**Background**

We build low-voltage switchboards and need our own incoming switch: a three-pole drawout air circuit breaker for 4000 A, with the cradle that stays in the cubicle. Service staff must be able to test, isolate and exchange the breaker while the busbars stay live. We expect to build 1,200 a year.

**Goals**

- Carry 4000 A at up to 690 V, 50 Hz. Break 65 kA at 690 V and 100 kA at 400 V, and carry 65 kA for 1 s. Impulse voltage 8 kV. IEC 60947-2 applies.
- Connected, test and disconnected positions. The breaker must never stay closed while it moves between them.
- With the breaker disconnected or lifted out, no live contact can be touched.
- Open by hand, on command, on loss of control voltage and on a fault. Fault trips need no outside supply.
- Closing speed must not depend on the operator. The breaker is ready to close within 5 s by itself, or after at most eight pulls by hand.
- 5,000 operations.

**Constraints**

- At most 650 mm wide, 480 mm high and 550 mm deep; at most 145 kg with the cradle.
- Six flat copper bar ends, 120 mm wide, pitch 197.5 mm, in two rows 112 mm apart. Each has four 13.5 mm holes, 20 and 60 mm from its end and 60 mm apart across.
- The shelf has four holes for M8 bolts on 568 by 214 mm.
- The door's cut-out is centred 57.5 mm right of the cradle's middle; all controls are centred there.
- 47 control wires with M3 fork lugs. Control supply 230 V; each circuit may draw 3 A for 0.1 s.
- Racking can be locked with a padlock whose shackle is 4 to 6 mm thick.
- Indoors, -5 to 40 °C.
- Works cost at most 3,000 euro.

## Design

## What a fault does to the breaker

Normal current sets the copper, but a fault sets nearly everything else. At 65 kA the first peak is 2.2 × 65 = 143 kA. Three loads follow:

- **Contacts blow apart.** The push grows with the square of the current through each contact spot.
- **Terminal rows repel.** 2×10⁻⁷ × 143,000² / 0.112 = 37 kN per metre, or 4 kN over the 111 mm of terminal behind the housing.
- **The breaker is thrown outward.** I estimate 7 kN, still to be tested.

At 100 kA these forces are (100/65)² = 2.4 times as high. So far I have sized for 65 kA, which falls short of the brief; the check says what must change.

## Main choices

| Question | Chosen | Rejected, and why |
|---|---|---|
| Pole pitch | 152 mm, outer terminals cranked outward by 45.5 mm | Poles straight at 197.5 mm: the 470 mm case becomes 561, and with 120 mm of cradle and feet that is 681, over the 650 limit |
| Closing energy | Springs, charged by motor or handle | A magnet acting directly: 24 J in about 50 ms is 480 W of mechanical power, from a supply that gives 690 W at most |
| Moving contact | 12 fingers a pole | One wide contact: about 10⁻⁷ × 143,000² × 3 = 6 kN to hold down |
| Racking | Screw, racks and a cross shaft with a crank on each side | Screw pushing the breaker directly: 1000 N at 57.5 mm off the middle twists it with 58 N m |
| Trip latch | Two stages | One stage: see below |

## Carrying 4000 A within 145 kg

Bars and rear terminals are copper, 30 mm thick. The breaker's bars are 100 mm wide: 4000 / 3000 = 1.3 A/mm². Bars 45 mm thick would run cooler but add about 21 kg, which breaks the mass limit.

The fingers' narrowest section is at their pin holes: 12 × 8 × 13.5 mm gives 3.1 A/mm².

Each finger takes 143 / 12 = 11.9 kA at the peak. The blow-off is about 10⁻⁷ × 11,917² × 3 = 43 N, where 3 is an estimate for the size of the contact spot. Two springs of 31 and 37 N, 25 and 36 mm above the pin, press a pad that lies 36 mm above it: (31 × 25 + 37 × 36) / 36 = 59 N.

Open contacts stand 28 mm apart at the nearest point. The middle pair of fingers has tungsten-copper tips and draws the arc into 12 steel plates.

A laminate brace behind the rear housing ties the two terminal rows together, so their repulsion doesn't load the terminal bolts.

## Moving a live-side plug by hand

The breaker travels 46 mm. In the test position, at 30 mm, the bar's end is 14 mm from the nearest cluster metal; 8 kV asks for 8 mm. Disconnected, it is 30 mm away.

A fault's 7 kN reaches the racks through 36 mm cranks that stand 27.7 mm high: 7 × 27.7 / 20 = 9.7 kN, or 4.85 kN on each rack. On a module 2 tooth 12 mm wide this is 4850 / 24 × 3.1 = 630 MPa. Structural steel would yield, so racks and sectors are 42CrMo4. Sold tempered, it yields at 750 MPa when 12 mm thick, but at only 650 as bar for the 44 mm sectors. That is too little over an estimated load, so the sectors must be cut from plate.

Two shutters move 20 mm in opposite directions. Their windows are 36 mm high, so they close with 4 mm of overlap. A sprung wedge, pushed back by the entering breaker, drives both.

A cam bar in the cradle lifts a slide in the breaker, which trips it within the first 6 mm of travel, while the bars are still in their clusters.

The padlock tab has a 7 mm hole. A 4 mm shackle leaves 3 mm of play, so the racking release button has 3.5 mm of idle travel.

## Closing hard, tripping lightly

Two springs rise from 430 to 1200 N over 15 mm: 2 × 815 × 0.015 = 24 J. The cam sees 1.1 kN at its roller and rises 37 mm over 300° (7.1 mm per radian), so it needs about 8 N m. The motor gives 0.1 × 149 = 15 N m before losses. The handle turns the cam by four teeth of 15° a stroke.

The springs straighten a toggle that closes all three poles. A hook anchors the toggle; letting it go opens the poles whatever the closing side does.

I estimate 54 N m on the hook in a fault, or 790 N at the half-shaft, 69 mm away. Held there directly, on a 12 mm half-shaft with friction 0.2, that takes 790 × 0.2 × 0.006 = 0.95 N m to release. The trip actuator has 1.0 N m left at that point, which is no margin. A second latch cuts the force on the half-shaft to about 300 N, and the torque to 0.65 N m, of which 0.36 is this friction.

## Pieces, materials and processes

At 1,200 breakers a year, side plates come to 2,400 but bridge blades to 172,800. Within 3,000 euro a breaker, a press tool pays only for the second kind, so the large sheet parts are laser-cut.

| Pieces | Material | Process, and what it asks |
|---|---|---|
| Side plates, base, hood, breaker cheeks | S235, DC01, S355 | Laser and bend; one thickness a piece |
| Rails, carriages | S355, 4 mm | Laser; flat, so they serve on either side |
| Terminals, pole bars | copper ETP | Milled from bar, silvered |
| Blades, fingers | copper ETP, 8 mm | Stamped; one profile each |
| Pole case, rear and contact housings, cage blocks | BMC | Compression moulding; draft, cores from both sides |
| Shutters, chute cheeks and lids | GPO-3 laminate | Routed flat |
| Cam, hook, trip and closing latches | 16MnCr5 | Laser-cut, case-hardened, working faces finished |
| Racks, sectors | 42CrMo4 | Racks milled, sectors hobbed, in the tempered state |
| Cover, handle, open and close buttons | PC-ABS V0 | Injection moulding; draft |

**Bought:** gearmotor's motor and freewheel, needle bearings, sintered bushes, copper braids, auxiliary switch, microswitches, display, the trip actuator's magnet and fasteners.

## Order of assembly

1. Base, racking drive, cross shaft, side plates, carriages and guides.
2. Rear housing with terminals, clusters and shutters, into the cradle from behind.
3. Control terminals and arc hood, then the fascia and the stowed crank.
4. Contacts and transformers into the rear case, then the front case.
5. Main shaft, mechanism, motor, the trip unit's case and the releases; cheeks, connector, the trip unit's board and chutes.
6. Breaker with its rails into the cradle, then rollers, latches and cover.

## Check against the brief

| Target | Verdict |
|---|---|
| 650 × 480 × 550 mm | Met: 590 over the feet, 436 over the top screws, 491 from release button to terminals |
| 145 kg | Met as drawn: 130 kg before wiring. What the parts for 100 kA add must still be checked |
| Bar ends, shelf fixings, door centre, 47 wires | Met for bar ends (holes 60 × 40 mm apart, pitch 197.5, rows 112), door centre (57.5 mm) and wires (24 + 23 M3 screws). **Missed** for the shelf: the feet's holes lie on 568 × 214 mm, but at 8 mm they leave M8 bolts no play and must be 9 mm |
| IEC 60947-2 at -5 to 40 °C: 4000 A, 8 kV, 65 kA at 690 V and for 1 s | To be tested |
| 100 kA at 400 V | **Missed.** A finger would see about 100 N of blow-off against 59 N, rack teeth would pass their yield point, and the half-shaft would take 300 × 2.4 × 0.2 × 0.006 = 0.86 N m for friction and 0.29 besides, 1.15 in all, which is more than the actuator's 1.0. Contact springs, finger cages, mechanism, trip latch, terminal brace and racking drive must be sized for 2.4 times the force. Stronger contact springs also take more energy to close, so closing springs and charging drive have to be worked out again |
| Three positions | Met: a pawl drops into a notch at each |
| Closing speed independent of the operator | Met: the springs alone close the poles |
| Never closed between positions | To be tested; the cam bar trips it within 6 mm |
| No live contact within reach | Met for the main contacts, disconnected and lifted out; in test the shutters are part open and the breaker covers the windows. **Missed** for the 230 V control terminals, whose screw heads are bare when the cubicle's door is open: a screwed-on insulating cover must keep fingers off both tiers, and its room has to be worked out, both over lugs and wires and towards the pole case, which passes close in front when the breaker is lifted off its rails |
| Opening, and fault trips without supply | Provided: buttons, releases, and transformers that feed the trip unit; to be tested |
| Ready in 5 s or eight pulls | Met by calculation with the present closing springs: 330° at 97° a second is 3.4 s; six strokes. Still to be worked out for the stronger ones that 100 kA needs |
| 3 A control pulse | Met for the releases at 230 V and 20 °C: 2.4 A in the mean, about 2.7 A r.m.s. **Missed** at 110% voltage and -5 °C: 2.7 × 1.1 × 1.1 = 3.3 A. The coils need more resistance, and their pull has to be checked again. Cold coils and the motor's starting current are to be tested, the latter after a sum from its winding |
| 5,000 operations | To be tested |
| Padlock 4 to 6 mm | Met: 7 mm hole; at most 3 mm of play against 3.5 mm of idle travel |
| 3,000 euro | Not costed. Served by laser-cut sheet instead of press tools, one solenoid frame, bobbin and plunger for all four releases, and rails and carriages that fit either side |

One weak spot remains. The earth pads' M5 screws end flush with the cheeks' inner faces, so a long one can touch the pole case, which needs a recess behind each.

I haven't yet put the terminal cover, the sizing for 100 kA, the 9 mm foot holes, the new coils or these recesses into the model that follows. All hold up its release.

design.py (build123d, millimetres) builds the pieces and their assembly, and ends with product, the parts list, where each made piece names the folder of its shop programs. Its other words: bodies: what moves as one, the first standing still; joins: how the copies of a body hold; joints: a tree, each at 0 in the pose drawn; stops: copies that meet at the end of a range; loops: pins that close a linkage; couples: gears, screws, belts and cables; followers: pushed along until they touch; springs: their two ends; order: each copy with the way it comes from, and how far; show: about six seconds of the product at work; stands: false if it is held, hung or bolted down; mounted: what a wall, door or bench holds; slings: cloth or cord fast to two bodies; bends: pressed aside as the other moves; part_of: the larger machine; limbs: a latch, tab or flap that bends as part of its piece; yearly: how many are made in a year; spec: the ratings, loads, sizes and flows of such a product; drives: what moves each axis; tools: tool points with their payload; harnesses: wires and cables with their ends, holds and runs, cut to length; tolerances: datums, sizes and fits that matter, by piece. Part 1 of 8:

FILE: design.py
"""Drawout air circuit breaker, three poles, 4000 A: connected, contacts open, closing springs discharged."""

from math import acos, asin, atan2, cos, degrees, dist, hypot, pi, radians, sin, sqrt, tan

from build123d import *


def polar(centre, radius, angle):
    return centre[0] + radius * cos(radians(angle)), centre[1] + radius * sin(radians(angle))


def heading(a, b):
    return degrees(atan2(b[1] - a[1], b[0] - a[0]))


def swung(point, angle, pivot=(0, 0)):
    """Where a point of a lever lies once the lever stands on its pivot, turned by angle."""
    return polar(pivot, hypot(*point), heading((0, 0), point) + angle)


def seen_from(origin, point):
    return point[0] - origin[0], point[1] - origin[1], *point[2:]


def meet(a, length_a, b, length_b, side):
    """The pin that joins two links which turn about a and b; side 1 is left of the line from a to b."""
    span = dist(a, b)
    return polar(a, length_a, heading(a, b) + side * degrees(acos((length_a**2 + span**2 - length_b**2) / (2 * length_a * span))))


def row(count, pitch, middle=0):
    return [middle + (k - (count - 1) / 2) * pitch for k in range(count)]


def about(middle, size):
    return middle - size / 2, middle + size / 2


# General. Pairs are (y, z) on side views, (x, z) on front views and (x, y) on plans.
ORIGIN = (0, 0)
SIDES = (1, -1)  # right, left
DRAFT, DEEP_DRAFT, SHUT_OFF = 0.6, 1, 3.2  # the last where a mould's halves shut on each other
PRESS = 0.04
PIN_SEAT_D = 7.97  # reamed, for a ground pin of 8
PLAY = 0.2
WASHER_T = 1.6
CLINCH_HOLE = {4: 5.4, 5: 6.4, 6: 8.7}  # for self-clinching nuts
PANEL_X = 57.5

# Cradle frame
HALF_W, HEIGHT, SIDE_T, SIDE_DEPTH = 264, 432, 4, 290
INNER = HALF_W - SIDE_T
EAR_Y, EAR_X, EAR_HOLE_X = 317, 286.5, 275.5
EAR_SPANS, EAR_BOLT_Z, EAR_HOLE_Z = ((9, 76), (253, 340)), (57, 275), (30.5, 302, 327)
EAR_BOLTS = [(s * EAR_HOLE_X, z) for s in SIDES for z in EAR_BOLT_Z]
BASE_T, BASE_Y, BASE_H = 3, (28, 310), 44
BASE_HOLES = [(x, y) for x in row(2, 440) for y in row(2, 175, 175)]
FOOT_Y, FOOT_X, FOOT_H = (48, 306), 295, 31
FOOT_SCREWS = [(89, 21.5), (296, 21.5)]
FLOOR_BOLTS = [(284, 57), (284, 271)]
BEAM_T, BEAM_Y, BEAM_Z = 2, 66, 389
BEAM_SCREWS = [(77, 418), (94, 418)]
HOOD_SCREWS = [(139, 423), (229, 423), (279, 374), (281, 346)]
HOOD_BOTTOM = 339
HOOD_SLITS = row(23, 21.3)
BARRIER_W, BARRIER_Y, BARRIER_H, BARRIER_T, BARRIER_STUDS = 253, (123, 148), 55, 3, [(x, 137) for x in row(3, 105, PANEL_X)]
GRIP_AT, GRIP_FLANGE, GRIP_CUP = (190, 378), (120, 50), (106, 36)
EARTH_BOLT, EARTH_LEAF, LEAF_STOP, KEY_SCREW = (254, 308.5), (177.5, 254), (219, 256), (74, 268.5)
EARTH_LEAF_T, EARTH_FINGER_W, EARTH_FINGERS_Z, EARTH_TOUCH_Y = 3, 7, row(5, 10, EARTH_BOLT[1]), 165
EARTH_PAD_T, EARTH_PAD_Y, EARTH_PAD_Z = 8, (160.5, 216.5), (282, 348)
EARTH_PAD_SCREWS = [(y, 341) for y in row(4, 13, sum(EARTH_PAD_Y) / 2)]
HOUSING_SCREWS = [(327, 218), (306, 206), (320, 187), (297, 53)]
ACCESSORY_SLOT = ((64, 386), (64, 400))
ACCESSORY_HOLES = [(66, 284.5), (66, 243), (153, 289), (159, 264), (159, 251), (144, 208), (282, 192),
                   (102.5, 197), (308, 88), (317, 88), (124, 86), (7, 18)]
DOOR_LOCK_HOLES = [(13, 272), (13, 265), (51, 269), (25, 145), (27, 86)]

# Rails
STROKE, TEST_STROKE = 46, 30
RAIL_TRAVEL = 200
RAIL_X, RAIL_T, RAIL_FRONT, RAIL_TOP, RAIL_FOOT = 246, 4, 48, 167, 55.5
CARRIAGE_X = 250.5
TRACK_Z, RAIL_STUD_Y = 114.5, (82, 265, 320)
UPPER_GUIDE_Z = 185.5
UPPER_GUIDE_SCREWS = [(y, UPPER_GUIDE_Z) for y in (27.5, 55.5, 133)]
LOWER_GUIDE_SCREWS = [(42, 51), (140, 51)]
ROLLER_AT, ROLLER_D = (10, 46.5), 18
STOP_SLEEVE = (236, 164)
RAIL_LATCH, LATCH_LIP, RAIL_LATCH_PIN, RAIL_LATCH_PIN_D, RAIL_LATCH_LIFT = (12, 140), (57, 143), (55, 149), 4, 7
LIP_FRONT, LATCH_PIN_L, KEEPER_Y = 32, 16, (18, 62)
RIVET_D, RIVET_HEAD = 7, 8.6  # the latch stud's tail
PULL_T, PULL_PIN, PULL_SPRING_Y = 3, (41, 108), 18
PULL_TRAVEL, PULL_RAMP, PULL_STUDS, PULL_POST = 10, 35, [(58, 136), (100, 108)], (62, 122)
PULL_X, PULL_SPRING_L = RAIL_X - PLAY - PULL_T / 2, PULL_POST[0] - 2 - PULL_SPRING_Y
CARRY_PINS, CARRY_HEAD_D, KEY_PIN = [(82, 156), (235, 156)], 16, (100, 251)

# Racking drive
SCREW_AT, SCREW_PITCH = (PANEL_X, 23.5), 1.75
CROSS_SHAFT, CROSS_D = (221, 33), 22
CRANK_R, CRANK_X = 36, 255.2
FORK_W, FORK_TOP, FORK_CAP_T, FORK_SCREWS_Y = 46, CROSS_SHAFT[1] + (CROSS_D + PLAY) / 2, 5, row(2, 34, CROSS_SHAFT[0])
MODULE, SECTOR_TEETH, RACK_X, RACK_W = 2, 20, row(2, 26, PANEL_X), 12
SECTOR_ANGLES = [-90 + k * 360 / SECTOR_TEETH for k in range(-5, 2)]
PITCH_R = MODULE * SECTOR_TEETH / 2
CRANK_LEAN = degrees(asin(STROKE / 2 / CRANK_R))
CRANK_PIN = polar(CROSS_SHAFT, CRANK_R, 90 - CRANK_LEAN)
RACK_TRAVEL = PITCH_R * radians(2 * CRANK_LEAN)
RACK_TEST = PITCH_R * (radians(CRANK_LEAN) + asin((TEST_STROKE - STROKE / 2) / CRANK_R))
RACKED_OUT = 360 * RACK_TRAVEL / SCREW_PITCH
CHANNEL_X, CHANNEL_STUD_Y = (32.5, 86), (100, 212)
NUT_Y, NUT_L, NUT_SCREW_Z, NUT_SCREWS_Y, CHANNEL_Y = 128, 24, 20, row(2, 12), (51, 165)
BLOCK_X, BLOCK_Y, BLOCK_SCREWS = (16, 108), (BASE_Y[0] + BASE_T, 49), [(x, SCREW_AT[1]) for x in (22, 102)]
COLLAR_Y, COLLAR_D, COLLAR_L = BLOCK_Y[1] + 0.1, 20, 12
LOCK_X, LOCK_T, LOCK_SLOT_Z = CHANNEL_X[0], 10, 20
LOCK_PIVOT, LOCK_TOOTH_Y, LOCK_SPRING_Y, LOCK_SPRING_L = (40, 35), 84, 58, 10
DRIVE_COVER_Z, DRIVE_COVER_SCREWS = (42.5, 45.5), [(64, 40), (90, 40)]
RELEASE_AT, RELEASE_PUSH = (34.5, 24), 5
RELEASE_IDLE, RELEASE_SPRING_Y = 3.5, (-10, BASE_Y[0] - 3)  # the idle travel is more than a 4 mm shackle leaves the padlock tab
DIAL_AT, DIAL_SWING = (92.5, 23), 40
DIAL_ROD_Y, DIAL_ARM, DIAL_BEND = 20.5, 17, 6
DIAL_PEG, DIAL_PEG_D, DIAL_ANCHOR, DIAL_SPRING_Y = (0, -10), 3.6, (145, 14), BASE_Y[0] + BASE_T - 9.5
DIAL_HOOK = swung(DIAL_PEG, DIAL_SWING, DIAL_AT)
DIAL_SPRING_L = dist(DIAL_HOOK, DIAL_ANCHOR) - 3.5
PADLOCK_X, PADLOCK_PULL, PADLOCK_HOLE = -8.5, 12, 7
STOW_AT, STOW_HINGES, CRANK_WEB_T = (165.5, 25), (39, 114), 6
CRANK_SLOT = CRANK_WEB_T + 2 * PLAY  # takes the web as rolled
FASCIA_Y, FASCIA_FACE, FASCIA_WALL = -8, -16, 2.5
FASCIA_SCREWS = [(-109, 28.5), (226.5, 17)]
KEY_LOCK_AT = (-49, 21.5)

# Main circuit
ROWS_Z, BAR_W, BAR_T = (104, 216), 100, 30
POLE_PITCH = 152
POLES_X = row(3, POLE_PITCH)
BARS = [(x, z) for x in POLES_X for z in ROWS_Z]
PAD_PITCH, PAD_W, PAD_Y = 197.5, 140, (386, 461)
BAR_SCREW_X = row(2, 117)
BAR_SCREWS = [(x + dx, z) for x, z in BARS for dx in BAR_SCREW_X]
BACK_Y, HOUSING_Y = (340, 350), 285.5
BACK_SCREWS = [(x, z) for x in row(2, POLE_PITCH) for z in (60, 276)]
BRACE_Y, BRACE_W, BRACE_RIM, BRACE_SCREWS = (368, 378), 492, 30, [(x, sum(ROWS_Z) / 2) for x in POLES_X]
NECK_W, CONE_WASHER_T = 132, 1.5
FINGER_T, FINGERS_X = 8, row(12, 8.35)
BLADE_Y, NOSE_Y, GROOVE_Y, GROOVE, HEEL_GAP = (289, 335), 307.5, 329, (4.4, 1.5), 0.65
BRACKET_T, BRACKET_Y, BRACKET_Z, BRACKET_SCREW_Y, BRACKET_SCREW_Z, LEAF_T = 2, (293, 335), 17, (322.5, 331.5), -6.5, 0.6
SHUTTER_Y, SHUTTER_T, SHUTTER_LIFT, SHUTTER_Z = (282, 284.3), 2, 20, sum(ROWS_Z) / 2
SHUTTER_STUDS = [*[(x, z) for x in row(2, 444) for z in row(2, 130)], (58, 6), (98, 6)]  # at the corners, and on both sides of the wedge
SHOE_D, SHOE_SOLE, PRONG_TOPS = 5, 1.5, (23, -13)
WEDGE_X, WEDGE_DWELL, WEDGE_RAMP, WEDGE_TRAVEL = POLE_PITCH / 2, 21, 21, 45
WEDGE_SEAT, WEDGE_GUIDE = 290, 372
WEDGE_TAIL = WEDGE_GUIDE + WEDGE_TRAVEL

# Pole case and contacts
CASE_X, CASE_Y, CASE_Z, CASE_SPLIT = 235, (130, 274), (52, 367), 185
CHAMBER_W, CHAMBER_Z, WALL_Y, BOLT_SEAT_Y = 142, (60, 355), (244, 252), 249
TONGUE_W, TONGUE_L, BOLT_SLEEVE_D, BOLT_BOSS_D = 4, 8, 13, 21
LINK_WINDOW_W, LINK_WINDOW_Z = 24, (165, 221)
CASE_BOLTS_Z = (70, 257, 345)
CASE_BOLTS = [(x, z) for x in row(4, POLE_PITCH) for z in CASE_BOLTS_Z]
BAR_Y, BAR_LEAD = (232, 305), 1.5
CAGE_PIVOT, CAGE_OPEN, CAGE_W, CAGE_ARM_T, CAGE_BUSH_X = (CASE_SPLIT, 100), 16, 101, 5, (56, 71)
CAGE_LUG, CAGE_FINGER_PIN, CAGE_SCREWS = (-18, 96), (23, 78), [(4, 66), (4, 88)]
CAGE_FRONT, BUFFERS_X, BUFFER_W, BUFFER_T, BUFFER_Z = -3, row(2, 64), 34, 12, (94, 120)
WIPE, FINGER_SEAT, FINGER_SPRING_Z, FINGER_SPRING_L, FINGER_HEEL = 5, 4, (25, 36), 25, -26
PAD_T, PADS_X, MOVING_PAD_T, SHIELD_T = 3, row(2, BAR_W / 2 + PLAY), 2, 0.4
PAD_SEAT, TIP_SEAT = [(19, 29), (19, 43)], [(16.6, 64), (16.6, 74)]  # from the finger's pin; closed, the arcing tip stands 0.4 off its bar
FINGER_PIN_D, ARCING_BAR_Z, TIPPED = 10, 247, (5, 6)  # the middle pair of fingers draws the arc, under the plates' notch
FINGER_PIN = swung(CAGE_FINGER_PIN, CAGE_OPEN, CAGE_PIVOT)
FINGER_GAPS_X = [(a + b) / 2 for a, b in zip(FINGERS_X, FINGERS_X[1:])]
CT_SCREWS, CT_LEADS_X, LEAD_WAY = [(x, 42) for x in row(2, 60)], -30, (8, 5)
SUPPLY_COIL, SENSOR_COIL = ((8, 19), 11.5, 2), ((2, 8), 2.3, 1)  # iron-cored and air-cored: span, room inside, build
CUP_DEPTH, CT_LEADS_Y = 21.5, sum(SUPPLY_COIL[0]) / 2
CHUTE_W, CHUTE_Y, ARC_PLATE_Y, ARC_TAB_Z, SCREEN_Z = 117, (163, 240), row(12, 6.2, 201), (280, 325), 352
ARC_PLATE_T, SCREEN_T, CHUTE_TAB_Y = 3, 2.5, (180, 222)
CHUTE_MOUTH, CHUTE_WALL, TAB_W, TAB_HEAD, LID_HOOK = 127, 3, 12, (16, 1.2), 6  # a staked head's width and height
LID_Y, LID_T = (150, 258), 4
LID_SCREWS = [(x, y) for x in row(2, 100) for y in (155.5, 251)]
CHEEK_T, CHEEK_SCREWS = 3, [(y, z) for y in (155, 222) for z in (100, 320)]
LIFTING_EYE = (185, 373)  # over the breaker's centre of mass
BRIDGE_Y, BRIDGE_SCREWS, SILL_SCREW = 60, [(82, 352), (112, 352)], (80, 59)

# Mechanism
MECH_X, MECH_W, PLATE_T, LINK_T = 58, 84, 4, 5
MECH_L, MECH_R = about(MECH_X, MECH_W)
MECH_BARS, MECH_BEAM_W, MECH_BEAM_END = [(122, 70), (120, 257)], 20, -84  # bar below, beam above
MAIN_SHAFT, LEVER_R, POLE_LINK = (112, 232), 38, 31
LUG_OPEN = swung(CAGE_LUG, CAGE_OPEN, CAGE_PIVOT)
POLE_PIN = meet(MAIN_SHAFT, LEVER_R, LUG_OPEN, POLE_LINK, -1)
MAIN_SWING = heading(MAIN_SHAFT, meet(MAIN_SHAFT, LEVER_R, swung(CAGE_LUG, 0, CAGE_PIVOT), POLE_LINK, -1)) - heading(MAIN_SHAFT, POLE_PIN)
SPRING_LEVER_X, SPRING_LEVER_ANGLE, OPENING_X, OPENING_ANCHOR = 215, 160, 226.5, (76, 330)
OPENING_PIN = polar(MAIN_SHAFT, LEVER_R, SPRING_LEVER_ANGLE)
HOOK_SHAFT, HOOK_ARM, HOOK_ANGLE, TOGGLE_LINK, TOGGLE_CLOSED = (26, 192), 26, 30, 35, -83
LEVER_SHAFT, LEVER_NOSE, LEVER_FACE, NOSE_R, KNEE_ROLLER_D = (116, 160), 52.5, 137.3, 3, 16
TOGGLE_PIN = polar(MAIN_SHAFT, LEVER_R, TOGGLE_CLOSED - MAIN_SWING)
ANCHOR_LATCHED = polar(HOOK_SHAFT, HOOK_ARM, HOOK_ANGLE)
KNEE_CLOSED = meet(ANCHOR_LATCHED, TOGGLE_LINK, polar(MAIN_SHAFT, LEVER_R, TOGGLE_CLOSED), TOGGLE_LINK, 1)
KNEE_RESET = meet(ANCHOR_LATCHED, TOGGLE_LINK, TOGGLE_PIN, TOGGLE_LINK, -1)
KNEE = meet(LEVER_SHAFT, LEVER_NOSE + KNEE_ROLLER_D / 2, TOGGLE_PIN, TOGGLE_LINK, 1)  # tripped: it rests on the closing lever's nose
ANCHOR = meet(HOOK_SHAFT, HOOK_ARM, KNEE, TOGGLE_LINK, 1)
HOOK_TRIPPED = heading(HOOK_SHAFT, ANCHOR) - HOOK_ANGLE
HOOK_STOP, HOOK_STOP_D, HOOK_OVERRUN = (24, 169), 12, 13  # past its tripped place, so that the knee can roll over the closing lever's nose
TOGGLE_STOP_D, TOGGLE_STOP_X, FLAG_SEAT_D, LINK_WAIST = 12, about(MECH_X, 34), 10, 12
TOGGLE_STOP = swung((25, (LINK_WAIST + TOGGLE_STOP_D) / 2), heading(ANCHOR_LATCHED, KNEE_CLOSED), ANCHOR_LATCHED)
CAM_SHAFT, CAM_BASE, CAM_TOP, CAM_FALL, CAM_TIP, CHARGED = (52, 120), 12.5, 49.5, 1.4, 4, 330
CAM_CLEAR, CLOSING_BUFFER_D, CLOSING_BUFFER_W, CLOSING_BUFFERS_X = 2.5, 40, 14, row(2, 36.4, MECH_X)  # the buffers hold the roller so far off the cam
CAM_ROLLER_D, ROLLER_ARM, CAM_FIXTURE = 28, 56, [polar(ORIGIN, 20, 170), polar(ORIGIN, 30, 70)]
TOOTH_R, TOOTH_FACE = 22, 35 - CHARGED
CAM_ROLLER = meet(LEVER_SHAFT, ROLLER_ARM, CAM_SHAFT, CAM_BASE + CAM_CLEAR + CAM_ROLLER_D / 2, 1)
LEVERS_X = row(2, 27, MECH_X)
YOKE, YOKE_D, SPRINGS_X, SPRINGS_Y, SPRING_BAR_Z = polar(LEVER_SHAFT, 25, 150), 14, row(2, 58.6), 92.5, (68, 80)
SPRING_HEAD_Z, SPRING_HEAD_T, SPRING_CLIP_Z = YOKE[1] - YOKE_D / 2, 3.5, SPRING_BAR_Z[0] - 1
SPRING_BAR_ROOM = 0.7  # over the tenons, for the rolled plate's thickness; the springs seat the bar on the windows' floors
CLOSING_SPRING_L = SPRING_HEAD_Z - SPRING_HEAD_T - SPRING_BAR_Z[1]
HALF_SHAFT, LATCH_TURN, LATCH_X = (36, 260), 15, 96.8
LATCH_LEAN, LATCH_R = heading(HOOK_SHAFT, HALF_SHAFT) - 90, dist(HOOK_SHAFT, HALF_SHAFT) - 0.3
LATCH_SHAFT, LATCH_ARM, LATCH_T, LATCH_ROLLER_D, LATCH_ROLLER_PIN_D = (63, 233), 39, 3, 16, 6
HOOK_RIM, HOOK_SLIP, LATCH_DROP = 42, 12, 0.8  # the hook's face leans so far off the dead line; the roller drops so much further, to let the half-shaft in
LATCH_ROLLER = meet(HOOK_SHAFT, LATCH_ARM, LATCH_SHAFT, LATCH_ARM, 1)
ROLLER_LIFTED = meet(HOOK_SHAFT, HOOK_RIM + LATCH_ROLLER_D / 2, LATCH_SHAFT, LATCH_ARM, 1)
LATCH_LIFT = heading(LATCH_ROLLER, LATCH_SHAFT) - heading(ROLLER_LIFTED, LATCH_SHAFT)
HOOK_LEAN, TRIP_LEAN = heading(LATCH_ROLLER, LATCH_SHAFT) - HOOK_SLIP, heading(LATCH_SHAFT, HALF_SHAFT) + 90
LATCH_PLATES_X = row(2, LINK_T + 2 * PLAY + LATCH_T, MECH_X)
HOOK_POST, TRIP_LATCH_POST = polar(ORIGIN, 22, 85), polar(ORIGIN, 15, 130)
HOOK_SPRING_ENDS = swung(HOOK_POST, HOOK_TRIPPED, HOOK_SHAFT), swung(TRIP_LATCH_POST, -LATCH_LIFT, LATCH_SHAFT)
SHAFT_POST_X, SHAFT_POST = (22, 77), (HALF_SHAFT[0] + 17.5, HALF_SHAFT[1])
RETURN_SPRING_L = dist(HOOK_SHAFT, SHAFT_POST) - 9
LATCH_POST = polar(HOOK_SHAFT, 45, 88)
ANCHOR_ROD = polar(LATCH_POST, RETURN_SPRING_L + 4, 11)
LATCH_STOP, LATCH_SWING = polar(HOOK_SHAFT, 30, 84), 4
PADDLE_SPAN, PADDLE_SCREW_X = (-7, -4), (30, 46, 84)
SHELF_Z, SHELF_T = 265, 3
SHELF_SCREWS, HANGER_SCREWS = [(36, 122), (62, 122)], [(69, 55), (69, 66)]
READY_PIVOT, READY_LIFT, READY_T, READY_LUG_T, CLOSING_TAB, TRIP_TAB = (109, 283), 6, 2.5, 10, (15, 18), (36, 43)
READY_X = [MECH_X + LINK_T + PLAY + k * (READY_T + PLAY) for k in range(2)]  # contact pawl, trip pawl
READY_LUG_X = READY_X[1] + READY_T / 2 + PLAY
RATCHET_TEETH, RATCHET_R, PAWL_R, PAWL_ANGLES = 24, (21.5, 26), 38, (70, -20)
PAWL_T, PAWL_BACK, PAWL_PUSH, PAWL_SPRING_L = 3, (32.5, 14.75), 63.4, 10
HANDLE_LEVER_X, HANDLE_SWING, RATCHET_T, FIRST_TOOTH = 115.2, 65, 4, 105
RATCHET_SEAT = HANDLE_LEVER_X + 2 + PLAY
RATCHET_END = RATCHET_SEAT + 2 * RATCHET_T
RATCHETS_X = RATCHET_END - RATCHET_T / 2, RATCHET_SEAT + RATCHET_T / 2  # driving, holding
HANDLE_STOP, HANDLE_STOP_D, HANDLE_POST, HANDLE_ANCHOR = polar(CAM_SHAFT, 20, -10), 12, polar(CAM_SHAFT, 26, 24), (122, 98)
HANDLE_SCREWS = [(3, 235), (3, 285)]
MOTOR_PILLARS = [swung(polar(PAWL_BACK, PAWL_SPRING_L + 4, PAWL_PUSH), PAWL_ANGLES[1], CAM_SHAFT), (72, 79)]
FLAG_R, FLAG_PIN_X, FLAG_PIN_ANGLE = 69.5, 35.5, 215
CHARGE_FLAG_X, CHARGE_FLAG_PIN = 82.5, polar(LEVER_SHAFT, 21, 100)
COIL_Y, COIL_L, COIL_AXIS, COIL_FRAME_T, COIL_STROKE, ACTUATOR_STROKE = 56, 44, 18, 3, 8, 10
POLE_SPIGOT, POLE_BEVEL, POLE_RIM, POLE_RECESS = 11, 0.8, (12, 0.4), 9.5  # the rim's diameter and height; room for the plunger's clip
PLUNGER_D, PLUNGER_TAIL_D, PLUNGER_FACE, PLUNGER_POCKET, MAGNET_Y, PADDLE_Y = 14, 10, 24, 24, (9, 11), HALF_SHAFT[0] + PADDLE_SPAN[1] + PLAY
POLE_FACE, ACTUATOR_FACE = PLUNGER_FACE - COIL_STROKE, PLUNGER_FACE - ACTUATOR_STROKE
ROD_TIP, PLUNGER_TAIL = PADDLE_Y - COIL_Y + COIL_STROKE, COIL_Y + COIL_L - PADDLE_Y  # either end turns a half-shaft right over
COIL_Z = SHELF_Z + SHELF_T + COIL_AXIS
BOBBIN_D, PULL_IN_D, COIL_D, WINDING_Y, FLANGE_DRAFT = 16.6, 22, 26, (4.5, COIL_L - 4.5), 0.2
CLOSING_COIL_X, SHUNT_X, UNDERVOLTAGE_X = 90, 40, -4
MICRO_L, MICRO_H, MICRO_T, MICRO_BUTTON, MICRO_TRAVEL = 19.8, 10, 6.4, (-2.5, 2), 0.8  # V4 microswitch; its button's place, and height when pressed
MICRO_HOLES = [(x - MICRO_BUTTON[0], 2.9 - MICRO_H - MICRO_BUTTON[1]) for x in row(2, 9.5)]
PUMP_SWITCH_AT = swung((PADDLE_SPAN[1], 22), -LATCH_TURN, HALF_SHAFT)
AUX_SCREWS, AUX_PLUNGER_Y, AUX_AT = [(72, 185), (100, 170)], 77, (87, 181.5)
AUX_TAGS = [(y, z) for z in row(4, 8, AUX_AT[1]) for y in row(3, 5, AUX_AT[0])]

# Motor drive: three spur stages, 149 to 1, and a freewheel that lets the handle run ahead
GEARBOX_X, GEAR_PLATE_T, GEAR_FLANGE_T = (140, 174), 3, 2
GEAR_ROOM = GEARBOX_X[0] + GEAR_PLATE_T, GEARBOX_X[1] - GEAR_PLATE_T
SHOULDERS_X = GEAR_ROOM[0] + GEAR_FLANGE_T + PLAY / 2, GEAR_ROOM[1] - GEAR_FLANGE_T - PLAY / 2
SLOW_MODULE, SLOW_PINION, SLOW_WHEEL = 1.25, 12, 60
FAST_MODULE, FAST_PINION, FAST_WHEEL = 0.8, 13, 71
PINION_SHIFT, BACKLASH, JOURNAL_D, WHEEL_BORE, WHEEL_T = 0.3, 0.06, 5.97, 7.5, 5
FAST_CENTRES = FAST_MODULE * (FAST_PINION + FAST_WHEEL) / 2
OUTPUT_PINION = polar(CAM_SHAFT, SLOW_MODULE * (SLOW_PINION + SLOW_WHEEL) / 2, 70)
MIDDLE_PINION = polar(OUTPUT_PINION, FAST_CENTRES, 150)
MOTOR_AT = polar(MIDDLE_PINION, FAST_CENTRES, 100)
WHEEL_SETBACK = 0.4  # behind its shaft's shoulder, which alone sets the end play
WHEELS_X = 157, SHOULDERS_X[1] - WHEEL_SETBACK - WHEEL_T
FREEWHEEL_X, FREEWHEEL_D, FREEWHEEL_BORE, FREEWHEEL_W = 147, 52, 25, 15  # CSK25
GEARBOX_POSTS, MOTOR_FIXING = [(88, 84), (12, 143), (71, 205)], [(y, 0) for y in row(2, 36)]
MOTOR_D, MOTOR_L, MOTOR_SPIGOT, MOTOR_END = 52, 54, 16, 4
LIMIT_AT, LIMIT_L, LIMIT_H, LIMIT_T, LIMIT_HOLES = (85.4, 107), 27.8, 15.9, 10.3, [(-5.15, -11.1), (5.15, 11.1)]  # V3 microswitch
LIMIT_HINGE, LIMIT_TILT, LIMIT_SWING, LIMIT_LEVER, LIMIT_ROLLER, LIMIT_PLUNGER = (-8.2, -11.5), 6.89, 6.8, 25, 4.8, 6.3
LIMIT_COMMON_Z, LIMIT_TABS_Y, LIMIT_TAB, LIMIT_TAB_T, LIMIT_TAB_L = -9, (-4.5, 1.5), 4.8, 0.5, 8
LIMIT_X, SWITCH_CAM_T = GEARBOX_X[1] + SHIELD_T + LIMIT_T / 2, 4
MOTOR_SCREWS, LIMIT_SCREWS = [swung(hole, 0, MOTOR_AT) for hole in MOTOR_FIXING], [swung(hole, 0, LIMIT_AT) for hole in LIMIT_HOLES]

# Front
COVER_Y, FACE_Y, COVER_WALL, SCREW_SEAT_Y = 50, -4, 2.5, 53
COVER_Z, SEAM_X, COVER_STEP_Z = (47, 369), -131, 280
NOSE_X, NOSE_Z = about(PANEL_X, 360), (67.5, 328.5)
COVER_SCREWS = [(PANEL_X + s * reach, z) for reach, z in ((176, 338), (167, 59)) for s in SIDES]
PANEL_SCREWS = [(-233.5, 338), (-224.5, 59)]
UPPER_NUTS, LOWER_NUTS = [*COVER_SCREWS[:2], PANEL_SCREWS[0]], [*COVER_SCREWS[2:], PANEL_SCREWS[1]]
CENTRE_X, BULGE_Z, BULGE, SEAMS_Z = (2, 109), (100, 187), 8, (300.5, 317.5)
BUTTONS_X, BUTTON_Z, BUTTON_W, BUTTON_PUSH = (28.5, 81), 244, 26, 5.5
BUTTON_STEM_Y, BUTTON_TIP_Y = 2.8, HALF_SHAFT[0] + PADDLE_SPAN[0] - BUTTON_PUSH
STUB_SLOT_W, STUB_SLOT_Y = 6, (10.5, 0.5)
FLAG_WINDOW_Z = (192, 204.5)
HANDLE_X, HANDLE_TOP, HANDLE_SLOT_X = (111, 131), 302, (109, 133)
HANDLE_MOUTH = [(42, 78), (72, 78), (92, 140), (74, 180), (50, 140)]  # where the shell is open to the rear
RESET_AT, RESET_SIZE = (-63, 299), (14.5, 7.5)
ACTUATOR_AT, ROD_COLLAR_D, ROD_COLLAR_L, ROD_COLLAR_Y = (-84.5, 295), 18, 4, 120.5
BRACKET_TOP, RESET_TRAVEL, RESET_ROD_D, RESET_ROD_Y = ACTUATOR_AT[1] - COIL_AXIS, 10, 6, (-7, 126)
RESET_GUIDE_X, RESET_GUIDE_Y, RESET_GUIDE_SCREWS = (-69.5, -48), (52.5, 110), [(-53, 64), (-53, 94)]  # y: between its flanges
CATCH_T, CATCH_BITE, CATCH_ROOT_Y, CATCH_SCREW = 0.5, 1, 107, (-53.5, RESET_AT[1])
LOCKOUT_SPRING_Y = RESET_GUIDE_Y[0] + CATCH_T + RESET_TRAVEL + 0.7, RESET_GUIDE_Y[1] - CATCH_T
RESET_LEVER_X, RESET_SWING, RESET_TAIL, RESET_ANCHOR = MECH_BEAM_END - (RATCHETS_X[0] - HANDLE_LEVER_X - 2), 18.5, (80, 180), (60, 258)
RESET_CRANK_X, RESET_PIN = RESET_LEVER_X - (PAWL_T + LINK_T) / 2 - 3.3, polar(MAIN_SHAFT, LEVER_R, 125)
RESET_SPRING_X, RESET_SPRING_L, RESET_PIN_L = RESET_LEVER_X - PAWL_T / 2 + 9.5, dist(RESET_TAIL, RESET_ANCHOR) - 7.4, 12
FAULT_SWITCH_AT = RESET_AT[0], RESET_AT[1] - RESET_ROD_D / 2  # under the reset button's rod
TRIP_X, TRIP_Z, TRIP_WINDOW = -62, 185, (50, 176)
TRIP_W, TRIP_SPAN, TRIP_DEPTH = 60, (82, 283), 50
TRIP_SCREWS = [(x, z) for x in row(2, 36, TRIP_X) for z in (88, 277)]
TRIP_CASE_SCREWS, TRIP_FOOT_SCREWS = [(TRIP_X, 125), (TRIP_X, 190)], [(-76, 85), (-76, 310)]
DISPLAY_Z, DISPLAY = 232, (40.5, 53.5)
DISPLAY_HEADERS_Z = row(2, 52)
KEYS = [(x, z) for x in row(3, 14.3, TRIP_X) for z in (110, 124.5)]
TEST_KEY, SEAL_SCREW, LAMP_D = (-46.5, 189), (TRIP_X, 134.5), 2.4
LAMP_PLAY = 0.35  # of each light rod in its hole, so that all 17 go in at once
LAMPS = [(-80, 189), (-69, 189), (-59, 189), *[(-46.5, z) for z in row(4, 7.6, 169)], (-76.5, 177.5), (-72, 170.5), (-67.5, 160),
         (-62.5, 153), (-58, 149), (-53.5, 145.5), (-49, 141), (-80, 150.5), (-77, 145), (-71.5, 141)]

# Control terminals: two tiers of (x of each, y of the strip's face, z of the screw)
WAY = 10
TIERS = [(row(24, WAY, PANEL_X), 38, 408.5), (row(23, WAY, PANEL_X), 50, 425.5)]
WAYS_X = row(47, WAY / 2, PANEL_X)
CONNECTOR_TOP, CONNECTOR_BACK, CONNECTOR_POST_T = 393, 122.5, 4
WIPER_Z, TAG_Y, TAG_Z = 394.3, 92, 379
WIPER_W, WIPER_T, WIPER_ROOT, STRIP_T = 2, 0.6, (42.5, 400.2), 1.5
PARTITIONS_X, DECK_UNDER, DECK_GROOVE = row(48, WAY / 2, PANEL_X), 387.5, (2.2, 4.2)  # a groove's width and depth
SHROUD_Y, SHROUD_Z, SHROUD_RIB, SHROUD_RIB_Z = (35, 80.5), (395.8, 397.6), 1.4, (390, 405.8)
TERMINAL_BLOCK_SCREWS = [(x, 420) for x in row(2, 260, PANEL_X)]
CONNECTOR_SCREWS = [(x, 400) for x in row(2, 259, PANEL_X)]
CONNECTOR_GUIDE_X, CONNECTOR_GUIDE_Y = row(2, 282, PANEL_X), (80, 100)

# Wiring: tie mounts on the pole case, behind the trip bracket and on the gearbox
MOUNT_H, LUG_T, GEARBOX_EARTH, CHEEK_EARTH = 4.6, 0.8, (30, 92), (105, 85)
TRUNK_TIES, MOTOR_TIE = [*[(x, 328) for x in (110, 10, -110)], (-180, 290)], (190, 295)
SENSOR_TIES = [(-145, 68), (-100, 100), (-24, 100), (TRIP_X, 140)]
CASE_MOUNTS = [*TRUNK_TIES, MOTOR_TIE, *SENSOR_TIES]
BRACKET_MOUNTS, MOTOR_MOUNT = [(-75, 222), (-51, 258)], (84, 168)


# Features. Each adds to, or cuts from, the part that is being built; a span runs along the named axis.
CUT = Mode.SUBTRACT
AXES = {"x": Vector(1, 0, 0), "y": Vector(0, 1, 0), "z": Vector(0, 0, 1)}
VIEWS = {"x": Plane.YZ, "y": Plane.XZ, "z": Plane.XY}
THROUGH = (-600, 600)


def view(axis, at):
    return Plane(AXES[axis] * at, VIEWS[axis].x_dir, VIEWS[axis].z_dir)


def pull(sketch, axis, span, mode):
    extrude(sketch.sketch, amount=span[1] - span[0], dir=AXES[axis], mode=mode)


def outline(corners):
    """A face through corners (u, v) or (u, v, radius)."""
    if sum(a[0] * b[1] - b[0] * a[1] for a, b in zip(corners, [*corners[1:], corners[0]])) < 0:
        corners = corners[::-1]
    with BuildSketch() as face:
        Polygon(*[c[:2] for c in corners], align=None)
        for radius in sorted({c[2] for c in corners if len(c) > 2}):
            spots = [c[:2] for c in corners if c[2:] == (radius,)]
            fillet([v for v in face.vertices() if any(dist((v.X, v.Y), s) < 1e-4 for s in spots)], radius)
    return face.sketch


def oblong(u, v, radius=0):
    return [(a, b, radius) if radius else (a, b) for a, b in ((u[0], v[0]), (u[1], v[0]), (u[1], v[1]), (u[0], v[1]))]


def both_halves(corners):
    """An outline from its right half."""
    return [*corners, *[(-c[0], *c[1:]) for c in reversed(corners) if c[0]]]


def prism(axis, span, *outlines, mode=Mode.ADD):
    faces = [outline(corners) for corners in outlines]
    with BuildSketch(view(axis, span[0])) as sketch:
        add(faces)
    pull(sketch, axis, span, mode)


def block(x, y, z, mode=Mode.ADD):
    prism("z", z, oblong(x, y), mode=mode)


def rounds(axis, span, d, centres=(ORIGIN,), mode=Mode.ADD):
    with BuildSketch(view(axis, span[0])) as sketch:
        with Locations(*centres):
            Circle(d / 2)
    pull(sketch, axis, span, mode)


def holes(axis, d, centres=(ORIGIN,), span=THROUGH):
    rounds(axis, span, d, centres, CUT)


def obrounds(axis, span, width, *ends, mode=Mode.ADD):
    """Links or slots with round ends, each given by its two centres."""
    with BuildSketch(view(axis, span[0])) as sketch:
        for a, b in ends:
            with Locations(polar(a, dist(a, b) / 2, heading(a, b))):
                SlotCenterToCenter(dist(a, b), width, rotation=heading(a, b))
    pull(sketch, axis, span, mode)


def slots(axis, width, *ends, span=THROUGH):
    obrounds(axis, span, width, *ends, mode=CUT)


def curved_slot(width, pivot, start, angle, span=THROUGH):
    """The way, on a side view, of a pin that swings about a pivot."""
    with BuildSketch(view("x", span[0])) as sketch:
        with BuildLine(mode=Mode.PRIVATE):
            way = CenterArc(pivot, dist(pivot, start), heading(pivot, start), angle)
        SlotArc(way, width)
    pull(sketch, "x", span, CUT)


def taper(axis, span, faces, mode, draft=DRAFT, blend=0):
    """Moulded bosses or pockets: they narrow by the draft from the first end of the span to the second, whose edges may be blended."""
    plane = view(axis, span[0])
    with BuildPart() as form:
        extrude(faces, amount=abs(span[1] - span[0]), taper=draft)
        if blend:
            fillet(form.edges().group_by(Axis.Z)[-1], blend)
        if plane.z_dir.dot(AXES[axis]) * (span[1] - span[0]) < 0:
            mirror(about=Plane.XY, mode=Mode.REPLACE)
    add(plane.location * form.part, mode=mode)


def drafted(axis, span, *outlines, mode=Mode.ADD, draft=DRAFT, blend=0):
    taper(axis, span, [outline(corners).face() for corners in outlines], mode, draft, blend)


def bosses(axis, span, d, centres, mode=Mode.ADD):
    with BuildSketch() as sketch:
        with Locations(*centres):
            Circle(d / 2)
    taper(axis, span, sketch.sketch.faces(), mode)


def cored(axis, d, centres, span):
    """Moulded holes: d is their size at the second end of the span, where the core pin ends."""
    bosses(axis, span, d + 2 * tan(radians(DRAFT)) * abs(span[1] - span[0]), centres, CUT)


def folded(axis, span, thickness, path, radius=None):
    """Bent sheet: path is the middle line of its section; the inside radius is one thickness unless given."""
    inside = radius or thickness
    ways = [heading(a, b) for a, b in zip(path, path[1:])]
    flanks = {1: [], -1: []}
    for point, before, after in zip(path, [ways[0], *ways], [*ways, ways[-1]]):
        bend = (after - before + 180) % 360 - 180
        for side, flank in flanks.items():
            corner = polar(point, thickness / 2 / cos(radians(bend / 2)), before + bend / 2 + 90 * side)
            flank.append((*corner, inside if bend * side > 0 else inside + thickness) if bend else corner)
    prism(axis, span, flanks[-1] + flanks[1][::-1])


def steps(axis, start, *lands):
    """A turned shape about the axis: each land is (diameter, where it ends)."""
    for d, end in lands:
        rounds(axis, (start, end), d)
        start = end


def turned(axis, start, *lands, lead=0.3):
    """The same with a lead-in at both ends."""
    corners = [(start, 0)]
    for d, end in lands:
        corners += [(corners[-1][0], d / 2), (end, d / 2)]
    with BuildSketch(Plane((0, 0, 0), AXES[axis], VIEWS[axis].x_dir)) as section:
        add(outline([*corners, (end, 0)]))
        chamfer([v for v in section.vertices() if min(dist((v.X, v.Y), corners[k]) for k in (1, -1)) < 1e-4], lead)
    revolve(section.sketch, Axis((0, 0, 0), AXES[axis]))


def hexagon(across_flats, centre=ORIGIN):
    return [polar(centre, across_flats / sqrt(3), 60 * k) for k in range(6)]


def arched(axis, span, arc, corners, mode=Mode.ADD):
    """A prism whose outline is an arc through three points, closed by straight lines through corners."""
    with BuildSketch(view(axis, span[0])) as sketch:
        with BuildLine():
            ThreePointArc(*arc)
            Polyline(arc[2], *corners, arc[0])
        make_face()
    pull(sketch, axis, span, mode)


def spur_gear(span, module, teeth, shift=0, backlash=BACKLASH, angles=None):
    """Involute teeth of 20 degrees about x; all round, from one that points along y, unless their angles are given."""
    pitch, pressure = module * teeth / 2, radians(20)
    base, root, tip = pitch * cos(pressure), pitch + (shift - 1.25) * module, pitch + (shift + 1) * module
    involute = lambda r: sqrt((r / base) ** 2 - 1) - acos(base / r)
    half = lambda r: degrees((pi / 2 + 2 * shift * tan(pressure) - backlash / module) / teeth + involute(pitch) - involute(r))
    foot = max(base, root)
    with BuildSketch() as tooth:
        with BuildLine():
            first, second = ([polar(ORIGIN, r, s * half(r)) for r in (foot, (foot + tip) / 2, tip)] for s in SIDES)
            ThreePointArc(*first)
            ThreePointArc(*second)
            ThreePointArc(first[2], (tip, 0), second[2])
            Polyline(first[0], *[polar(ORIGIN, root - module / 2, s * half(foot)) for s in SIDES], second[0])
        make_face()
    with BuildSketch(view("x", span[0])) as sketch:
        Circle(root)
        with Locations(*[Rot(0, 0, angle) for angle in angles or [360 * k / teeth for k in range(teeth)]]):
            add(tooth.sketch)
    pull(sketch, "x", span, Mode.ADD)


# Standard parts
def cross_recess(d, top):
    prism("z", (top - 0.4 * d, top + 1), oblong(about(0, d), about(0, d / 5)), oblong(about(0, d / 5), about(0, d)), mode=CUT)


def make_hex_sems(d, length, washer):
    """Cross-recessed hexagon screw with captive spring and plain washers."""
    flats, head = {5: (8, 3.5), 6: (10, 4), 8: (13, 5.3)}[d]
    seat = 0.4 * d
    with BuildPart() as screw:
        prism("z", (seat, seat + head), hexagon(flats))
        with Locations((0, 0, seat)):
            Cone(flats / 2 + head * sqrt(3), flats / 2 - 0.1, head, align=(Align.CENTER, Align.CENTER, Align.MIN), mode=Mode.INTERSECT)
        steps("z", -length, (d, 0), (washer, seat / 2), (flats - 0.2, seat))
        cross_recess(0.8 * d, seat + head)
    return screw.part


def make_pan_screw(d, length, head_d, head_h, washer=0):
    seat = 0.2 * d if washer else 0
    with BuildPart() as screw:
        rounds("z", (seat, seat + head_h), head_d)
        fillet(screw.edges().sort_by(Axis.Z)[-1], 0.5 * head_h)
        rounds("z", (-length, seat), d)
        if washer:
            rounds("z", (0, seat), washer)
        cross_recess(0.9 * d, seat + head_h)
    return screw.part


def make_clamp_screw():
    """M3 terminal screw with a captive square washer."""
    with BuildPart() as screw:
        prism("z", (0, 0.8), oblong(about(0, 7), about(0, 7), 0.8))
        with Locations((0, 0, 0.8)):
            add(make_pan_screw(3, 6.8, 5.6, 2.2))
    return screw.part


def make_tapping_screw(d, length):
    with BuildPart() as screw:
        add(make_pan_screw(d, length - 0.8 * d, 1.9 * d, 0.83 * d))
        with Locations((0, 0, 0.4 * d - length)):
            Cone(0.1 * d, d / 2, 0.8 * d)
    return screw.part


def make_cap_screw(d, length):
    head, key = {3: (5.5, 2.5), 4: (7, 3), 5: (8.5, 4), 6: (10, 5)}[d]
    with BuildPart() as screw:
        steps("z", -length, (d, 0), (head, d))
        prism("z", (0.45 * d, d), hexagon(key), mode=CUT)
    return screw.part


def make_hex_screw(d, length, flats, head):
    with BuildPart() as screw:
        prism("z", (0, head), hexagon(flats))
        Cone(flats / 2 + head * sqrt(3), flats / 2 - 0.1, head, align=(Align.CENTER, Align.CENTER, Align.MIN), mode=Mode.INTERSECT)
        steps("z", -length, (d, 0))
    return screw.part


def countersinks(axis, at, way, d, centres, mode=CUT):
    """The cone of an ISO 10642 head whose face lies at `at` and looks along the axis (way 1) or against it."""
    for centre in centres:
        with Locations(Plane(view(axis, at).from_local_coords(centre), z_dir=AXES[axis] * way)):
            Cone(d / 2, 1.12 * d, 0.62 * d, align=(Align.CENTER, Align.CENTER, Align.MAX), mode=mode)


def make_countersunk_screw(d, length):
    with BuildPart() as screw:
        rounds("z", (-length, 0), d)
        countersinks("z", 0, 1, d, [ORIGIN], Mode.ADD)
        prism("z", (-0.44 * d, 0), hexagon({3: 2, 4: 2.5, 6: 4}[d]), mode=CUT)
    return screw.part


def make_nut(d):
    flats, height = {5: (8, 4.7), 6: (10, 5.2), 8: (13, 6.8)}[d]
    with BuildPart() as nut:
        prism("z", (0, height), hexagon(flats))
        holes("z", d)
    return nut.part


def make_ring(outer, bore, height):
    with BuildPart() as ring:
        rounds("z", (0, height), outer)
        holes("z", bore)
    return ring.part


def make_spring(outer, wire, length):
    return make_ring(outer, outer - 2 * wire, length)


def make_e_clip(groove):
    outer, thickness = {3.2: (7, 0.6), 5: (11, 0.7), 6: (12, 0.7), 8: (16, 1), 9: (18.5, 1.1), 12: (23, 1.3)}[groove]
    with BuildPart() as clip:
        add(make_ring(outer, groove, thickness))
        block((0, outer), about(0, 0.85 * groove), (0, thickness), CUT)
    return clip.part


def make_dowel(d, length):
    with BuildPart() as pin:
        rounds("z", (0, length), d)
        chamfer(pin.edges().filter_by(GeomType.CIRCLE), d / 10)
    return pin.part


def make_spring_post(d, length):
    """Grooved pin with a neck for a spring's hook, DIN 1469."""
    with BuildPart() as post:
        steps("z", 0, (d, length - 3), (0.75 * d, length - 2), (d, length))
    return post.part


def make_flanged_bush(bore):
    outer, length, flange, flange_t = {6: (10, 6, 14, 2), 16: (22, 16, 28, 3)}[bore]
    with BuildPart() as bush:
        steps("z", flange_t - length, (outer, 0), (flange, flange_t))
        holes("z", bore)
    return bush.part


def make_label(width, height, radius=2, thickness=0.2):
    with BuildPart() as label:
        prism("y", (-thickness, 0), oblong(about(0, width), about(0, height), radius))
    return label.part


def make_clinch_stud(d, length):
    with BuildPart() as stud:
        rounds("z", (0, length), d)
        chamfer(stud.edges().sort_by(Axis.Z)[-1], 0.6)
    return stud.part


def make_clinch_nut(d):
    outer, height = {4: (7.9, 2), 5: (8.7, 2), 6: (11, 4)}[d]
    with BuildPart() as nut:
        steps("z", -0.9, (CLINCH_HOLE[d], 0), (outer, height))
        holes("z", d)
    return nut.part


def make_stud(head, head_t, shoulder, length, tail, tail_l, fit=PRESS):
    """Shoulder stud; its tail sits in the plate under z = 0."""
    with BuildPart() as stud:
        turned("z", -tail_l, (tail + fit, 0), (shoulder, length), (head, length + head_t))
    return stud.part


# Cradle frame
def side_plate():
    """What both side plates have; the inner face lies on x = 0."""
    bend = EAR_Y - SIDE_T
    (low_0, low_1), (high_0, high_1) = EAR_SPANS
    with BuildPart() as plate:
        prism("x", (0, SIDE_T), [
            (0, 0), (305, 0), (305, low_0), (bend, low_0), (bend, low_1), (bend - 4, low_1), (bend - 4, low_1 + 4), (322, low_1 + 4),
            (BACK_Y[0], 96), (BACK_Y[0], 233), (323, high_0 - 4), (bend - 4, high_0 - 4), (bend - 4, high_0), (bend, high_0),
            (bend, high_1), (SIDE_DEPTH, high_1), (SIDE_DEPTH, HEIGHT, 3), (10, HEIGHT), (0, HEIGHT - 10), (0, 176), (17.5, 176, 3),
            (17.5, 70, 3), (0, 70, 3)])
        for span in EAR_SPANS:
            folded("z", span, SIDE_T, [(SIDE_T / 2, bend - 2), (SIDE_T / 2, EAR_Y + SIDE_T / 2), (EAR_X - INNER, EAR_Y + SIDE_T / 2)])
        holes("y", 6.6, [(EAR_HOLE_X - INNER, z) for z in EAR_BOLT_Z])
        holes("y", 10, [(EAR_HOLE_X - INNER, z) for z in EAR_HOLE_Z])
        web = (0, SIDE_T)
        holes("x", 5.5, BEAM_SCREWS + HOOD_SCREWS + HOUSING_SCREWS, web)
        holes("x", 6.6, [*FOOT_SCREWS, *UPPER_GUIDE_SCREWS, *LOWER_GUIDE_SCREWS, ROLLER_AT, STOP_SLEEVE, EARTH_LEAF, KEY_SCREW], web)
        holes("x", 9, [EARTH_BOLT, (136, 86)], web)  # the seats of earth bolt, earth leaf and frame screws are masked from the paint
        holes("x", 4.5, [*ACCESSORY_HOLES, (104, 52)], web)
        slots("x", 4.5, ACCESSORY_SLOT, span=web)
        holes("x", CROSS_D + PLAY, [CROSS_SHAFT], web)
        holes("x", 6, [LEAF_STOP], web)
        slots("x", 5, [(LEAF_STOP[0], z) for z in (265.5, 273)], span=web)
        slots("x", 10, ((207, 64), (223, 69)), ((62, 55), (72, 68)), span=web)
        prism("x", web,
              oblong(about(GRIP_AT[0], GRIP_CUP[0] + PLAY), about(GRIP_AT[1], GRIP_CUP[1] + PLAY), 3),
              [(125, 245, 2), (145, 265, 12), (145, 288, 12), (114, 288, 12), (114, 273), (104, 273, 2), (104, 265, 2)], mode=CUT)  # lifting eye
    return plate.part


def make_right_side_plate():
    with BuildPart() as plate:
        add(side_plate())
        prism("x", THROUGH, [(64, 202, 2), (110, 202, 12), (110, 242, 12), (77, 242, 2), (77, 232), (64, 232, 2)], mode=CUT)  # interlock window
        holes("x", 4, DOOR_LOCK_HOLES)
    return plate.part

def mirrored(part):
    with BuildPart() as other:
        add(part)
        mirror(about=Plane.YZ, mode=Mode.REPLACE)
    return other.part


def make_left_side_plate():
    return mirrored(side_plate())


def make_right_foot():
    reach = FOOT_X - HALF_W
    with BuildPart() as foot:
        folded("y", FOOT_Y, 4, [(2, FOOT_H), (2, 2), (reach, 2)])
        prism("x", (0, 4), oblong((108, 157), (16, FOOT_H + 5), 2), mode=CUT)
        holes("x", CROSS_D + 4, [CROSS_SHAFT], (0, 4))
        holes("x", 6.6, FOOT_SCREWS)
        holes("x", 5, [(55, FOOT_SCREWS[0][1])])
        holes("z", 8, [(x - HALF_W, y) for x, y in FLOOR_BOLTS])
        prism("z", (0, 4), oblong((reach - 5, reach + 5), (108, 138), 2), mode=CUT)
    return foot.part


def make_left_foot():
    return mirrored(make_right_foot())


def make_base():
    mid, edge = BASE_T / 2, INNER - BASE_T / 2
    front, rear = BASE_Y[0] + mid, BASE_Y[1] - mid
    wall = (BASE_Y[0], BASE_Y[0] + BASE_T)
    with BuildPart() as base:
        folded("x", about(0, 2 * INNER - 18), BASE_T, [(front, BASE_H), (front, mid), (rear, mid), (rear, FOOT_H)])
        folded("x", about(0, 2 * INNER - 1), BASE_T, [(front, BASE_H), (front, mid), (front + 8, mid)])
        for span in ((42, 190), (255, 303)):
            folded("y", span, BASE_T, [(-edge, FOOT_H), (-edge, mid), (edge, mid), (edge, FOOT_H)])
        holes("x", CLINCH_HOLE[6], FOOT_SCREWS)
        holes("z", 11, BASE_HOLES)
        holes("z", 6, [(PANEL_X, y) for y in CHANNEL_STUD_Y])
        holes("y", CLINCH_HOLE[5], FASCIA_SCREWS, wall)
        holes("y", 6.6, BLOCK_SCREWS, wall)
        for d, centre in ((12.5, SCREW_AT), (6.2, RELEASE_AT), (4.5, DIAL_AT), (4, DIAL_ANCHOR), (18.2, STOW_AT)):
            holes("y", d, [centre], wall)
    return base.part


def make_top_beam():
    top, edge = HEIGHT - BEAM_T / 2, INNER - BEAM_T / 2
    with BuildPart() as beam:
        folded("x", about(0, 2 * INNER - 1), BEAM_T, [(BEAM_Y + 1, BEAM_Z), (BEAM_Y + 1, top), (BEAM_Y + 4.5, top)])
        block(about(0, 2 * INNER - 12), (BEAM_Y + 4, 110), (HEIGHT - BEAM_T, HEIGHT))
        folded("y", (BEAM_Y + 6, 110), BEAM_T, [(-edge, 409), (-edge, top), (edge, top), (edge, 409)])
        prism("y", THROUGH, oblong(about(PANEL_X, 273), (380, 406), 2), mode=CUT)  # the breaker's connector passes here
        holes("x", CLINCH_HOLE[5], BEAM_SCREWS)
        holes("y", CLINCH_HOLE[5], TERMINAL_BLOCK_SCREWS)
        holes("z", 4.5, [(x, y) for x in CONNECTOR_GUIDE_X for y in CONNECTOR_GUIDE_Y])
    return beam.part


def make_arc_hood():
    top, edge, back = HEIGHT - BEAM_T / 2, INNER - BEAM_T / 2, SIDE_DEPTH - BEAM_T / 2
    with BuildPart() as hood:
        folded("x", about(0, 2 * INNER - 12), BEAM_T, [(111, top), (back, top), (back, HOOD_BOTTOM)])
        folded("y", (111, 283), BEAM_T, [(-edge, 414), (-edge, top), (edge, top), (edge, 414)])
        folded("z", (HOOD_BOTTOM, 410), BEAM_T, [(-edge, 270), (-edge, back), (edge, back), (edge, 270)])
        slots("y", 10, *[((x, 362), (x, 410)) for x in HOOD_SLITS])
        holes("x", CLINCH_HOLE[5], HOOD_SCREWS)
        holes("z", 5, BARRIER_STUDS)
    return hood.part


def make_gas_barrier():
    """Hangs from the hood close behind the connector, and keeps the chutes' gas off the control contacts"""
    front, rear = BARRIER_Y
    with BuildPart() as barrier:
        prism("x", about(PANEL_X, BARRIER_W),
              [(front, 0), (rear, 0), (rear, -BARRIER_T), (front + BARRIER_T, -BARRIER_T), (front + BARRIER_T, -BARRIER_H), (front, -BARRIER_H)])
        holes("z", 5.5, BARRIER_STUDS)
    return barrier.part


def make_grip():
    """Recessed lifting grip; its flange lies on x = 0 and two barbs snap behind the plate."""
    wide, high = GRIP_CUP
    with BuildPart() as grip:
        drafted("x", (0, 4), oblong(about(0, GRIP_FLANGE[0]), about(0, GRIP_FLANGE[1]), 5))
        chamfer(grip.faces().sort_by(Axis.X)[-1].edges(), 1)
        drafted("x", (0, -22), oblong(about(0, wide), about(0, high), 4))
        prism("y", about(0, 30), *[[(-SIDE_T - 0.1, s * (high / 2 - 1)), (-SIDE_T - 0.1, s * (high / 2 + 0.6)), (-12, s * (high / 2 - 1))] for s in SIDES])
        drafted("x", (4, -19.5), oblong(about(0, wide - 5), about(0, high - 5), 2), mode=CUT)
        fillet(grip.edges().filter_by_position(Axis.X, -22.1, -19.4), 1.2)
        fillet(grip.faces().sort_by(Axis.X)[-1].inner_wires()[0].edges(), 2)
    return grip.part
